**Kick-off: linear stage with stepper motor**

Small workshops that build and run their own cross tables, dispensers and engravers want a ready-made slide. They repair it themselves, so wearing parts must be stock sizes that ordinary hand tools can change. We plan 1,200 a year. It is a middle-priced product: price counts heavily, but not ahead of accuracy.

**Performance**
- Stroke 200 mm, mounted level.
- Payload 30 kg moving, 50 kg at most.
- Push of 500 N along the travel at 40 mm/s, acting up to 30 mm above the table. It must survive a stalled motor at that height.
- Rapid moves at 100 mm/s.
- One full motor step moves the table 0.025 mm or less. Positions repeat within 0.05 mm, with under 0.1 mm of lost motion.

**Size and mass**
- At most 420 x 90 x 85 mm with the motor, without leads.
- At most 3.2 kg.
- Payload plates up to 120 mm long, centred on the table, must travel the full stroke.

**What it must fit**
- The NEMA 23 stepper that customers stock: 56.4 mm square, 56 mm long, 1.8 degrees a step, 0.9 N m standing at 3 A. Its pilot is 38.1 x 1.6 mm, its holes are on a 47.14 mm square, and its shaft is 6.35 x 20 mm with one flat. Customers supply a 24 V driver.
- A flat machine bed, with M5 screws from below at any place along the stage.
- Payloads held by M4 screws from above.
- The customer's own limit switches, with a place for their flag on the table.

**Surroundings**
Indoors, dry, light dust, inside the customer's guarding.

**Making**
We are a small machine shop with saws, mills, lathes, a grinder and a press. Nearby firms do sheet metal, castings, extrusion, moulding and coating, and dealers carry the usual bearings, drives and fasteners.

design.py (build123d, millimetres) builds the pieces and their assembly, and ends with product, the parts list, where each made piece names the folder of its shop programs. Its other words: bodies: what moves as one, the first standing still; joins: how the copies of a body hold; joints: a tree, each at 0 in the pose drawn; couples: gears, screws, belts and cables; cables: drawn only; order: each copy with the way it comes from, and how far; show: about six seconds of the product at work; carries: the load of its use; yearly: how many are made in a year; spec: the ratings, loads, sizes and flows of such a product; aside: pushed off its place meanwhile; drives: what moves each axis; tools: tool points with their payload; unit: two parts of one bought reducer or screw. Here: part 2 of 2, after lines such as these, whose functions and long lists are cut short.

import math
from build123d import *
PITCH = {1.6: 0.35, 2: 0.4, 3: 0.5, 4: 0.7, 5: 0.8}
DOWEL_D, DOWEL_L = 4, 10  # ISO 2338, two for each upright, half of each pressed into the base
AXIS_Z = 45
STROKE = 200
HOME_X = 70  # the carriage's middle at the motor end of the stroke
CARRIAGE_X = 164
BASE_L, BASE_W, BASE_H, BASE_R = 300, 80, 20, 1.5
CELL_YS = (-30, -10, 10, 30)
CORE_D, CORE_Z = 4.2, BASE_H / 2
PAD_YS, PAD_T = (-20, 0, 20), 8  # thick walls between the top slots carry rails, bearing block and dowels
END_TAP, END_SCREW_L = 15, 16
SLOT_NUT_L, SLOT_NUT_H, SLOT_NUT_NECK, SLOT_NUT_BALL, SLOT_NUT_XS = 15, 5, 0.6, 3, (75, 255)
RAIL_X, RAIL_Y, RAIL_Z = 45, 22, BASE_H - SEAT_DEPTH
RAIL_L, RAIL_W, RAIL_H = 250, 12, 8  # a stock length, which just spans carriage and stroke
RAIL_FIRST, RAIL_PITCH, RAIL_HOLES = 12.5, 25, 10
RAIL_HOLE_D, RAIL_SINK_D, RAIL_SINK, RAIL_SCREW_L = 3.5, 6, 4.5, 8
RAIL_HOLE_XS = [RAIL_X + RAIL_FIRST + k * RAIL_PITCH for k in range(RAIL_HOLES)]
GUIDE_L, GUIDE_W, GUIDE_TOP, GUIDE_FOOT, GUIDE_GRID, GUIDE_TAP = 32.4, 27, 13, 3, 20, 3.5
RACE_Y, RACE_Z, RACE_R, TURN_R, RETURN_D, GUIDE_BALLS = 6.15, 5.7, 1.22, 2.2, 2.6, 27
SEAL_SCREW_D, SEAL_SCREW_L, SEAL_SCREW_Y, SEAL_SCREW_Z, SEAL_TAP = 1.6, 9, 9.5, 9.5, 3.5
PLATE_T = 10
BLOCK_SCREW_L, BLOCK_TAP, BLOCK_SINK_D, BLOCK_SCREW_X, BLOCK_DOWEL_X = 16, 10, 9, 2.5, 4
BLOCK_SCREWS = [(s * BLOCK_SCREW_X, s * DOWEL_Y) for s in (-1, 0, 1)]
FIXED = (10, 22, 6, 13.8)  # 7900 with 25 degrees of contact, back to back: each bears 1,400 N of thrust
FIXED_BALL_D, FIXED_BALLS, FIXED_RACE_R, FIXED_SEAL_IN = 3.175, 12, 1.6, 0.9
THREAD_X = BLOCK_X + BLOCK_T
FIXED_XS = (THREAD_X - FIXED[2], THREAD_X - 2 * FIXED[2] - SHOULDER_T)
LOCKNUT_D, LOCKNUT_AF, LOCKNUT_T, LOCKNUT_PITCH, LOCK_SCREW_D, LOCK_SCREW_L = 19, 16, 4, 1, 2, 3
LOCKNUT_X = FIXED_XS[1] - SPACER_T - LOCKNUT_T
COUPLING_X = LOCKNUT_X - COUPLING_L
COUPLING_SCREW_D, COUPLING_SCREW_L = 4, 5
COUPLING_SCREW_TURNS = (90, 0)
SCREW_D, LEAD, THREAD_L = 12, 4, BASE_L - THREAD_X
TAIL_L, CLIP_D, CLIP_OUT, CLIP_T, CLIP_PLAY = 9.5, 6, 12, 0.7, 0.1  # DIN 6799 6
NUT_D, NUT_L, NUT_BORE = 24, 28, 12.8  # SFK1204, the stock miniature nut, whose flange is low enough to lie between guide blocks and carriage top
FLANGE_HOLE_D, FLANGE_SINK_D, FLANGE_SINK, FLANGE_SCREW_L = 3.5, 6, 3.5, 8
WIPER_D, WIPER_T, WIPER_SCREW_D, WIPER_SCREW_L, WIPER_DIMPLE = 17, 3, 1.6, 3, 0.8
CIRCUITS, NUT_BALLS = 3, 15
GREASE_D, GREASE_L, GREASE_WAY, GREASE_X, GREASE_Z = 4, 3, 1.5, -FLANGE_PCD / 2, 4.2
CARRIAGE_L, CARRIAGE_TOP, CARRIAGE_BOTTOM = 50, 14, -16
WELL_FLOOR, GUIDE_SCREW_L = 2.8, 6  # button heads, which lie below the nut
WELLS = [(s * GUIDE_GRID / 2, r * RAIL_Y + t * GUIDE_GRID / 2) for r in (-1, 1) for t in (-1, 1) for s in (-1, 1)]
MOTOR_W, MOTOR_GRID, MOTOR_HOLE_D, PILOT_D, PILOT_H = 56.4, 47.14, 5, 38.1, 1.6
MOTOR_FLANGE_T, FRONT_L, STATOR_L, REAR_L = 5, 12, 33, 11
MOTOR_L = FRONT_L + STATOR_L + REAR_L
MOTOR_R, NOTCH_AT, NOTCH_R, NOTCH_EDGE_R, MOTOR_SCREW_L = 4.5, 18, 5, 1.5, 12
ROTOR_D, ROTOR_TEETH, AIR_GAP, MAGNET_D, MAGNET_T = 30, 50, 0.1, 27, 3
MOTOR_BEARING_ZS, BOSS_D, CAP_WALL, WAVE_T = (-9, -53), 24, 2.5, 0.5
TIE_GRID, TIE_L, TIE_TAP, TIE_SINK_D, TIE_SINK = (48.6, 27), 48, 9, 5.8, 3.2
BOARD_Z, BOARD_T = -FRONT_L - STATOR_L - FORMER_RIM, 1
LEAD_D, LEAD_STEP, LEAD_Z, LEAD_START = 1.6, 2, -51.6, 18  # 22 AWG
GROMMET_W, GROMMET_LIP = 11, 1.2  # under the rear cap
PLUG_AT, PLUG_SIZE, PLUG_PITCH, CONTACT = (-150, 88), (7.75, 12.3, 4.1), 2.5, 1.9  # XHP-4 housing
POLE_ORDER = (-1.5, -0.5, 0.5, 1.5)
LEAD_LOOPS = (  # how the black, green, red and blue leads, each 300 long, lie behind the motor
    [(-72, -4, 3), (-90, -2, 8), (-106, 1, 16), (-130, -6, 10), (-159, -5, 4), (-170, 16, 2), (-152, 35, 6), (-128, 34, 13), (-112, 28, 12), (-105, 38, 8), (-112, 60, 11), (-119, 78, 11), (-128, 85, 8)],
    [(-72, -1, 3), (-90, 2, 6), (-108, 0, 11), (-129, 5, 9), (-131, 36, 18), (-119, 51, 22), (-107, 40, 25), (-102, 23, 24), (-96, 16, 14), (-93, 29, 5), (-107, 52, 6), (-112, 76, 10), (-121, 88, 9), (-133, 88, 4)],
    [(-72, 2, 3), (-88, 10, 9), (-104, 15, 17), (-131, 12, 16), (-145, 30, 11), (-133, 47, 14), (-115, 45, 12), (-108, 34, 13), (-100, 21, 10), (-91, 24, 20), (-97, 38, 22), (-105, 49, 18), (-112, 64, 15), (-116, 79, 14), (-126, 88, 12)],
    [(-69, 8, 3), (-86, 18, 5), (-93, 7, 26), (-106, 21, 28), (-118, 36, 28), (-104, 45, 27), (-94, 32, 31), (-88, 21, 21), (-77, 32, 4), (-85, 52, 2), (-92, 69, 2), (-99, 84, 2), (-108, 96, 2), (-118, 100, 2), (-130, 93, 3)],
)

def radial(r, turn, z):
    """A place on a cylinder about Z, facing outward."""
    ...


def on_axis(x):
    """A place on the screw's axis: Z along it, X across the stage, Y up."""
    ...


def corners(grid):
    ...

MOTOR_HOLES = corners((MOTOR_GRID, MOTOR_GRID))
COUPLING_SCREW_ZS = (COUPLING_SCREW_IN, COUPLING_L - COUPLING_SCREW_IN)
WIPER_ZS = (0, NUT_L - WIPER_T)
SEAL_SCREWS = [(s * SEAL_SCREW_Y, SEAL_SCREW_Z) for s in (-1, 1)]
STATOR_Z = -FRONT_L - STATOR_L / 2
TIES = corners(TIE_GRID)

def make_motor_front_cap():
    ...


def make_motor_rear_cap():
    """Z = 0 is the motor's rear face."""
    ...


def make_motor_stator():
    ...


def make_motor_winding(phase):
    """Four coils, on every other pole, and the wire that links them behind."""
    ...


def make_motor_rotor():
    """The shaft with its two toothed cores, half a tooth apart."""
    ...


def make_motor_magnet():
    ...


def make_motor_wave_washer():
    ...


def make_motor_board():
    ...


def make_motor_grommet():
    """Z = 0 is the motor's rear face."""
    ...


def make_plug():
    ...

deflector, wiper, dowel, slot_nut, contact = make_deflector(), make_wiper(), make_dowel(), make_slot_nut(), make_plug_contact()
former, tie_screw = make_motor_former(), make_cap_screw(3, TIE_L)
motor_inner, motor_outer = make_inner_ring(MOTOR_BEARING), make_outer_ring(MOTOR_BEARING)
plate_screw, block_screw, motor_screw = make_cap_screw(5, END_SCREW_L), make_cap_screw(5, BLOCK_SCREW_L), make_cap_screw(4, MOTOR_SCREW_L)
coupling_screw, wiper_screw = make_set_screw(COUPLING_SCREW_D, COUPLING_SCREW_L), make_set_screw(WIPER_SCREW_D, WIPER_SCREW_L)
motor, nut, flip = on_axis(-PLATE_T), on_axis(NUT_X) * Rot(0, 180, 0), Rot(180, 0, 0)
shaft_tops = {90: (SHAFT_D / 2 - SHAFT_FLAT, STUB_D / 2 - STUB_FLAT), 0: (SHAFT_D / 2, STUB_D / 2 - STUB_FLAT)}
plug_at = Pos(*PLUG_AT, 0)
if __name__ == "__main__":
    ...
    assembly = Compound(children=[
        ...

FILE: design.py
        *[on_axis(COUPLING_X) * radial(r + COUPLING_SCREW_L, turn, z) * coupling_screw for turn in COUPLING_SCREW_TURNS for r, z in zip(shaft_tops[turn], COUPLING_SCREW_ZS)],  # Coupling set screw
        motor * make_motor_front_cap(),  # Motor front cap-1
        motor * Pos(0, 0, STATOR_Z) * make_motor_stator(),  # Motor stator-1
        motor * Pos(0, 0, -MOTOR_L) * make_motor_rear_cap(),  # Motor rear cap-1
        *[motor * Pos(0, 0, STATOR_Z) * Rot(X=turn) * former for turn in (0, 180)],  # Motor coil former
        motor * Pos(0, 0, STATOR_Z) * make_motor_winding(0),  # Motor winding A-1
        motor * Pos(0, 0, STATOR_Z) * make_motor_winding(1),  # Motor winding B-1
        motor * make_motor_rotor(),  # Motor rotor-1
        motor * Pos(0, 0, STATOR_Z - MAGNET_T / 2) * make_motor_magnet(),  # Motor magnet-1
        *[motor * Pos(0, 0, z) * motor_outer for z in MOTOR_BEARING_ZS],  # Motor bearing outer ring
        *[motor * Pos(0, 0, z) * motor_inner for z in MOTOR_BEARING_ZS],  # Motor bearing inner ring
        motor * Pos(0, 0, CAP_WALL - MOTOR_L) * make_motor_wave_washer(),  # Motor wave washer-1
        motor * Pos(0, 0, BOARD_Z) * make_motor_board(),  # Motor connection board-1
        motor * Pos(0, 0, -MOTOR_L) * make_motor_grommet(),  # Motor grommet-1
        *[motor * Pos(x, y, TIE_SINK - MOTOR_L) * flip * tie_screw for x, y in TIES],  # Motor tie screw
        *[motor * Pos(x, y, -MOTOR_FLANGE_T) * flip * motor_screw for x, y in MOTOR_HOLES],  # Motor screw
        plug_at * make_plug(),  # Plug-1
        *[plug_at * Pos(-2, k * PLUG_PITCH, PLUG_SIZE[2] / 2) * contact for k in POLE_ORDER],  # Plug contact
    ])

# ---------------------------------------------------------------- Product
MOTOR = "NEMA 23 hybrid stepper motor 57 x 56, 1.8 deg, 24 V 3 A, 0.9 N m"
GUIDE = f"MGN12H linear guide, {RAIL_L} mm rail with one block"
BALL_SCREW = "ball screw 1204 C7, 12 x 4 right hand, ends finished, with flanged nut SFK1204"
THRUST_BEARING = "angular-contact ball bearing 7900AC-2RZ (71900), 10 x 22 x 6, 25 deg, sealed"
PLUG = "keyed plug XH 2.5, 4 poles, 3 A"
HOLDING_TORQUE, RUNNING_TORQUE = 900, 450  # N mm: standing at 3 A, and an estimate at 600 rpm
EFFICIENCY, TOP_RPM = 0.9, 1500
PAYLOAD_KG, MOST_KG = 30, 50  # lying: rated, and at most
BLACK, BLUE = "#2a2c2f anodised aluminium", "#1657c4 anodised aluminium"
STEEL, DARK_STEEL, BRIGHT = "steel", "#55575c steel", "chrome"
LEAD_FINISHES = ("black plastic", "#2fbf8f plastic", "#d8404a plastic", "#1d62d0 plastic")


def thrust(torque):
    return round(2 * math.pi * EFFICIENCY * torque / LEAD, -1)


def copies(name, count, first=1):
    return [f"{name}-{k}" for k in range(first, first + count)]


def thread(d, start, end, male=False, pitch=None):
    return {"male": male, "d": d, "pitch": pitch or PITCH[d], "from": list(start), "to": list(end)}


def made(folder, material, finish, threads=()):
    return {"folder": folder, "material": material, "finish": finish, "threads": list(threads)}


def unit(name, material, finish, grams, threads=()):
    return {"bought": name, "material": material, "finish": finish, "grams": grams, "threads": list(threads)}


def guide_parts(k):
    """All that runs on rail k."""
    return [f"Guide block-{k}", *(c for name, n in (("Return cap", 2), ("End seal", 2), ("Seal screw", 4), ("Retaining wire", 2), ("Guide ball", 2 * GUIDE_BALLS)) for c in copies(name, n, n * (k - 1) + 1))]


def fixed_bearing(k):
    return [f"Fixed bearing outer ring-{k}", f"Fixed bearing inner ring-{k}", *copies("Fixed bearing ball", FIXED_BALLS, FIXED_BALLS * (k - 1) + 1)]


def lead(pole, finish, loops):
    """One motor lead: from its pad on the connection board, down through the grommet, along its loops and into its contact."""
    x, y, floor = LEAD_Z - PLATE_T, pole * LEAD_STEP, PLUG_SIZE[2] / 2
    plug_y = PLUG_AT[1] + pole * PLUG_PITCH
    start = [([x, y, AXIS_Z - LEAD_START], [0, 0, -1]), ([x, y, AXIS_Z - MOTOR_W / 2 - 2 * GROMMET_LIP], [0, 0, -1])]
    end = [([PLUG_AT[0] + 6, plug_y, floor], [-1, 0, 0]), ([PLUG_AT[0] - 2, plug_y, floor], [-1, 0, 0])]
    line = [start[-1][0], *loops, end[0][0]]
    middle = [(list(b), list((Vector(*c) - Vector(*a)).normalized())) for a, b, c in zip(line, line[1:], line[2:])]
    return {"d": LEAD_D, "finish": finish, "through": [["frame", point, way] for point, way in start + middle + end]}


NUT_PARTS = ["Ball nut-1", *copies("Deflector", CIRCUITS), *copies("Nut ball", CIRCUITS * NUT_BALLS), *copies("Wiper", 2), *copies("Wiper screw", 2), "Grease plug-1"]
ROTOR_PARTS = ["Motor rotor-1", "Motor magnet-1", *copies("Motor bearing inner ring", 2)]
STATOR_PARTS = ["Motor front cap-1", "Motor stator-1", "Motor rear cap-1", *copies("Motor coil former", 2), "Motor winding A-1", "Motor winding B-1", *copies("Motor bearing outer ring", 2),
                "Motor wave washer-1", "Motor connection board-1", "Motor grommet-1", *copies("Motor tie screw", 4)]
COVERED = [r * RAIL_HOLES + k + 1 for r in (0, 1) for k, x in enumerate(RAIL_HOLE_XS) if abs(x - CARRIAGE_X) < CARRIAGE_L / 2 + RAIL_SINK_D / 2]
FROM_MOTOR, FROM_END, ABOVE, BELOW, BEHIND = [-1, 0, 0], [1, 0, 0], [0, 0, 1], [0, 0, -1], [0, 1, 0]
TRAVEL = [HOME_X - CARRIAGE_X, HOME_X + STROKE - CARRIAGE_X]

product = {
    "name": "Ball screw linear stage, 200 mm stroke, with NEMA 23 stepper motor",
    "yearly": 1200,
    "pieces": {
        "Base": made("base", "aluminium 6063-T6", "aluminium",
                     [*(thread(3, (x, s * RAIL_Y, RAIL_Z), (x, s * RAIL_Y, BASE_H - PAD_T)) for x in RAIL_HOLE_XS for s in (-1, 1)),
                      *(thread(5, (x, y, CORE_Z), (x + way * END_TAP, y, CORE_Z)) for x, way in ((0, 1), (BASE_L, -1)) for y in CELL_YS)]),
        "Motor plate": made("motor_plate", "aluminium 6061-T6", BLACK),
        "Bearing block": made("bearing_block", "aluminium 6061-T6", BLACK),
        "End plate": made("end_plate", "aluminium 6061-T6", BLACK),
        "Carriage": made("carriage", "aluminium 6061-T6", BLACK),
        "Coupling": made("coupling", "aluminium 6061-T6", BLUE),
        "Locknut": made("locknut", "free-cutting steel 11SMnPb30", "blackened steel", [thread(FIXED[0], (0, 0, 0), (0, 0, LOCKNUT_T), pitch=LOCKNUT_PITCH)]),
        "Spacer": made("spacer", "free-cutting steel 11SMnPb30", STEEL),

        "Rail": unit(GUIDE, "bearing steel 100Cr6", DARK_STEEL, 163),
        "Guide block": unit(GUIDE, "case-hardening steel 16MnCr5", STEEL, 44,
                            [*(thread(3, (x, y, GUIDE_TOP), (x, y, GUIDE_TOP - GUIDE_TAP)) for x, y in corners((GUIDE_GRID, GUIDE_GRID))),
                             *(thread(SEAL_SCREW_D, (s * GUIDE_L / 2, y, z), (s * (GUIDE_L / 2 - SEAL_TAP), y, z)) for s in (-1, 1) for y, z in SEAL_SCREWS)]),
        "Return cap": unit(GUIDE, "acetal (POM)", "black plastic", 1.2),
        "End seal": unit(GUIDE, "rubber NBR", "black rubber", 0.4),
        "Seal screw": unit(GUIDE, "stainless steel 304", STEEL, 0.2, [thread(SEAL_SCREW_D, (0, 0, 0), (0, 0, -SEAL_SCREW_L), True)]),
        "Retaining wire": unit(GUIDE, "spring steel", STEEL, 0.05),
        "Guide ball": unit(GUIDE, "bearing steel 100Cr6", BRIGHT, 0.055),

        "Ball screw": unit(BALL_SCREW, "steel C45", BRIGHT, 219, [thread(FIXED[0], (0, 0, LOCKNUT_X - THREAD_X), (0, 0, FIXED_XS[1] - THREAD_X), True, LOCKNUT_PITCH)]),
        "Ball nut": unit(BALL_SCREW, "alloy steel 42CrMo4", STEEL, 71,
                         [thread(GREASE_D, (GREASE_X, 0, 0), (GREASE_X, 0, GREASE_L)), *(thread(WIPER_SCREW_D, (0, NUT_D / 2, z + WIPER_T / 2), (0, WIPER_D / 2, z + WIPER_T / 2)) for z in WIPER_ZS)]),
        "Deflector": unit(BALL_SCREW, "acetal (POM)", "#d9822b plastic", 0.5),
        "Nut ball": unit(BALL_SCREW, "bearing steel 100Cr6", BRIGHT, 0.055),
        "Wiper": unit(BALL_SCREW, "PA6", "white plastic", 0.4),
        "Wiper screw": unit(BALL_SCREW, "bolt steel 23MnB4", "blackened steel", 0.03, [thread(WIPER_SCREW_D, (0, 0, 0), (0, 0, -WIPER_SCREW_L), True)]),
        "Grease plug": unit(BALL_SCREW, "brass C360", "brass", 0.3, [thread(GREASE_D, (0, 0, 0), (0, 0, GREASE_L), True)]),

        "Motor front cap": unit(MOTOR, "aluminium A380", "aluminium", 62, [thread(3, (x, y, -FRONT_L), (x, y, TIE_TAP - FRONT_L)) for x, y in TIES]),
        "Motor stator": unit(MOTOR, "steel DC01", "#262826 paint", 330),
        "Motor rear cap": unit(MOTOR, "aluminium A380", "aluminium", 39),
        "Motor coil former": unit(MOTOR, "PA6", "white plastic", 3),
        "Motor winding A": unit(MOTOR, "copper", "copper", 34),
        "Motor winding B": unit(MOTOR, "copper", "copper", 34),
        "Motor rotor": unit(MOTOR, "steel C45", STEEL, 162),
        "Motor magnet": unit(MOTOR, "sintered steel", "#6d7075 paint", 11),
        "Motor bearing outer ring": unit(MOTOR, "bearing steel 100Cr6", STEEL, 5),
        "Motor bearing inner ring": unit(MOTOR, "bearing steel 100Cr6", STEEL, 2.5),
        "Motor wave washer": unit(MOTOR, "spring steel", "blackened steel", 0.3),
        "Motor connection board": unit(MOTOR, "FR4", "green plastic", 0.6),
        "Motor grommet": unit(MOTOR, "PA6", "black plastic", 0.6),
        "Motor tie screw": unit(MOTOR, "bolt steel 23MnB4", "zinc steel", 3, [thread(3, (0, 0, -TIE_L / 2), (0, 0, -TIE_L), True)]),
        "Plug": unit(PLUG, "PA6", "white plastic", 0.4),
        "Plug contact": unit(PLUG, "phosphor bronze", "brass", 0.1),

        "Fixed bearing outer ring": unit(THRUST_BEARING, "bearing steel 100Cr6", BRIGHT, 5),
        "Fixed bearing inner ring": unit(THRUST_BEARING, "bearing steel 100Cr6", BRIGHT, 3),
        "Fixed bearing ball": unit(THRUST_BEARING, "bearing steel 100Cr6", BRIGHT, 0.13),
        "Floating bearing outer ring": {"bought": "BEARING 608", "finish": BRIGHT},
        "Floating bearing inner ring": {"bought": "BEARING 608", "finish": BRIGHT},
        "Clip": {"bought": f"DIN6799 {CLIP_D}", "finish": "blackened steel"},
        "Dowel": {"bought": f"ISO2338 {DOWEL_D}x{DOWEL_L}"},
        "Plate screw": {"bought": f"ISO4762 M5x{END_SCREW_L}"},
        "Block screw": {"bought": f"ISO4762 M5x{BLOCK_SCREW_L}"},
        "Rail screw": {"bought": f"ISO4762 M3x{RAIL_SCREW_L}", "finish": DARK_STEEL},
        "Carriage screw": {"bought": f"ISO7380 M3x{GUIDE_SCREW_L}", "finish": "blackened steel"},
        "Flange screw": {"bought": f"ISO4762 M3x{FLANGE_SCREW_L}", "finish": "blackened steel"},
        "Motor screw": {"bought": f"ISO4762 M4x{MOTOR_SCREW_L}", "finish": STEEL},
        "Coupling set screw": {"bought": f"ISO4026 M{COUPLING_SCREW_D}x{COUPLING_SCREW_L}", "finish": "zinc steel"},
        "Locknut set screw": {"bought": f"ISO4026 M{LOCK_SCREW_D}x{LOCK_SCREW_L}", "finish": "brass"},  # brass spares the thread that it bears on
        "Slot nut": unit("slot nut M5 with sprung ball, for 6 mm slots", "mild steel S235", "zinc steel", 3.5, [thread(5, (0, 0, SLOT_NUT_NECK), (0, 0, SLOT_NUT_H))]),
    },
    "bodies": {
        "frame": ["Base-1"],
        "screw": ["Ball screw-1", *copies("Fixed bearing inner ring", 2), "Spacer-1", "Locknut-1", *copies("Locknut set screw", 2), "Floating bearing inner ring-1", "Clip-1",
                  "Coupling-1", *copies("Coupling set screw", 4), *ROTOR_PARTS],
        "carriage": ["Carriage-1", *copies("Carriage screw", len(WELLS)), *copies("Flange screw", 4), *NUT_PARTS, *guide_parts(1), *guide_parts(2)],
    },
    "joins": [
        *([outer, "Bearing block-1", "press"] for outer in copies("Fixed bearing outer ring", 2)),
        *([dowel, "Base-1", "press"] for dowel in copies("Dowel", 6)),
        ["Clip-1", "Ball screw-1", "snap"],
    ],
    # The controller keeps the range; 5 mm beyond each end, the bearing block and the end plate stop the carriage.
    # The axis is open: the machine that it goes into guards the screw and these two gaps.
    "joints": [
        {"name": "travel", "type": "slide", "on": "frame", "moves": "carriage", "at": [CARRIAGE_X, 0, AXIS_Z], "axis": FROM_END, "range": TRAVEL},
        {"name": "screw", "type": "hinge", "on": "frame", "moves": "screw", "at": [THREAD_X, 0, AXIS_Z], "axis": FROM_END},
    ],
    "couples": [{"follows": "screw", "drive": "travel", "ratio": -360 / LEAD, "between": ["Ball screw-1", "Ball nut-1"], "unit": True}],
    # Thrust falls with speed: peak is at a standstill, rated at 40 mm/s, and top speed leaves less
    "drives": [{"joint": "travel", "by": ["Motor stator-1", "Motor rotor-1"], "rated": thrust(RUNNING_TORQUE), "peak": thrust(HOLDING_TORQUE), "speed": TOP_RPM * LEAD / 60, "brake": False}],
    "tools": [{"on": "Carriage-1", "at": [CARRIAGE_X, 0, AXIS_Z + CARRIAGE_TOP], "payload_kg": PAYLOAD_KG}],
    "carries": [{"on": ["Carriage-1"], "newtons": 10 * PAYLOAD_KG}],
    # Supply: 24 V from the user's 350 W unit, through the user's stop button, to a two-phase driver in its own box, set to 2.84 A.
    # Phase A: driver, plug poles 1 and 2, black and green leads, four coils. Phase B: poles 3 and 4, red and blue leads, four coils.
    # Leads (22 AWG) and plug bear 3 A. The stage has no brake, encoder, sensor or fan, and no cable travels with the carriage.
    "cables": [lead(pole, finish, loops) for pole, finish, loops in zip(POLE_ORDER, LEAD_FINISHES, LEAD_LOOPS)],
    # Dowels and shoulders locate uprights, rails and carriage. The nut and the motor centre themselves on the screw. Every screw takes medium threadlocker
    "order": [
        {"put": ["Base-1"]},
        {"put": copies("Dowel", 2), "from": FROM_MOTOR, "travel": 10},
        {"put": copies("Dowel", 2, 3), "from": FROM_END, "travel": 10},
        {"put": copies("Dowel", 2, 5), "from": ABOVE, "travel": 10},
        {"put": copies("Slot nut", 2), "from": FROM_MOTOR, "travel": 90},
        {"put": copies("Slot nut", 2, 3), "from": FROM_END, "travel": 60},
        *({"put": [f"Rail-{k}", *guide_parts(k)], "from": ABOVE, "travel": 20} for k in (1, 2)),
        {"put": [f"Rail screw-{k + 1}" for k in range(2 * RAIL_HOLES) if k + 1 not in COVERED], "from": ABOVE, "travel": 20},
        {"put": [f"Rail screw-{k}" for k in COVERED], "from": ABOVE, "travel": 20, "aside": {c: [3 * RAIL_PITCH, 0, 0] for k in (1, 2) for c in guide_parts(k)}},
        {"group": "fixed end", "steps": [
            {"put": ["Bearing block-1"]},
            {"put": fixed_bearing(1), "from": FROM_END, "travel": 10},
            {"put": fixed_bearing(2), "from": FROM_MOTOR, "travel": 12}]},
        {"put": ["@fixed end"], "from": ABOVE, "travel": 20},
        {"put": copies("Block screw", len(BLOCK_SCREWS)), "from": BELOW, "travel": 35},
        {"put": ["Carriage-1"], "from": ABOVE, "travel": 20},
        {"put": copies("Carriage screw", len(WELLS)), "from": ABOVE, "travel": 35},  # all eight are tightened now, since the nut then covers two
        {"put": ["Ball screw-1", *NUT_PARTS], "from": FROM_END, "travel": 190},
        {"put": ["Spacer-1"], "from": FROM_MOTOR, "travel": 20},
        {"put": ["Locknut-1"], "from": FROM_MOTOR, "travel": 20},  # seated with 1 N m, slackened, and set with 0.3 N m for 150 N of preload
        {"put": ["Locknut set screw-1"], "from": ABOVE, "travel": 12},
        {"put": ["Locknut set screw-2"], "from": BEHIND, "travel": 12},
        {"put": copies("Flange screw", 4), "from": FROM_END, "travel": 15},  # tightened through the open far end, with the carriage near the bearing block
        {"put": ["Floating bearing outer ring-1", "Floating bearing inner ring-1"], "from": FROM_END, "travel": 15},
        {"put": ["Clip-1"], "from": ABOVE, "travel": 15},
        {"put": ["End plate-1"], "from": FROM_END, "travel": 15},
        {"put": copies("Plate screw", 4, 5), "from": FROM_END, "travel": 25},
        {"put": ["Coupling-1"], "from": FROM_MOTOR, "travel": 15},
        {"put": ["Motor plate-1"], "from": FROM_MOTOR, "travel": 15},
        {"put": copies("Plate screw", 4), "from": FROM_MOTOR, "travel": 25},
        {"put": [*STATOR_PARTS, *ROTOR_PARTS], "from": FROM_MOTOR, "travel": 25},
        # With the stage upright, the motor is held 0.2 off its plate while the set screws are tightened; its own screws then draw the case home
        {"put": copies("Coupling set screw", 2), "from": ABOVE, "travel": 12},
        {"put": copies("Coupling set screw", 2, 3), "from": BEHIND, "travel": 12},
        {"put": copies("Motor screw", 4), "from": FROM_MOTOR, "travel": 65},
        {"put": ["Plug-1", *copies("Plug contact", 4)], "from": ABOVE, "travel": 10},
    ],
    "show": [
        {"move": {"travel": TRAVEL[0]}, "seconds": 1.5},
        {"move": {"travel": TRAVEL[1]}, "seconds": 3.1},
        {"move": {"travel": 0}, "seconds": 1.7},
    ],
    "spec": {
        "size": [None, None, AXIS_Z + MOTOR_W / 2],
        "grams": 2800,
        "volts": 24,
        "loads": [*({"on": "Carriage-1", "newtons": thrust(HOLDING_TORQUE), "way": way} for way in (FROM_END, FROM_MOTOR)), {"on": "Carriage-1", "newtons": 10 * MOST_KG, "way": BELOW}],
        "mates": [["Motor plate-1", "NEMA 23"]],
    },
}
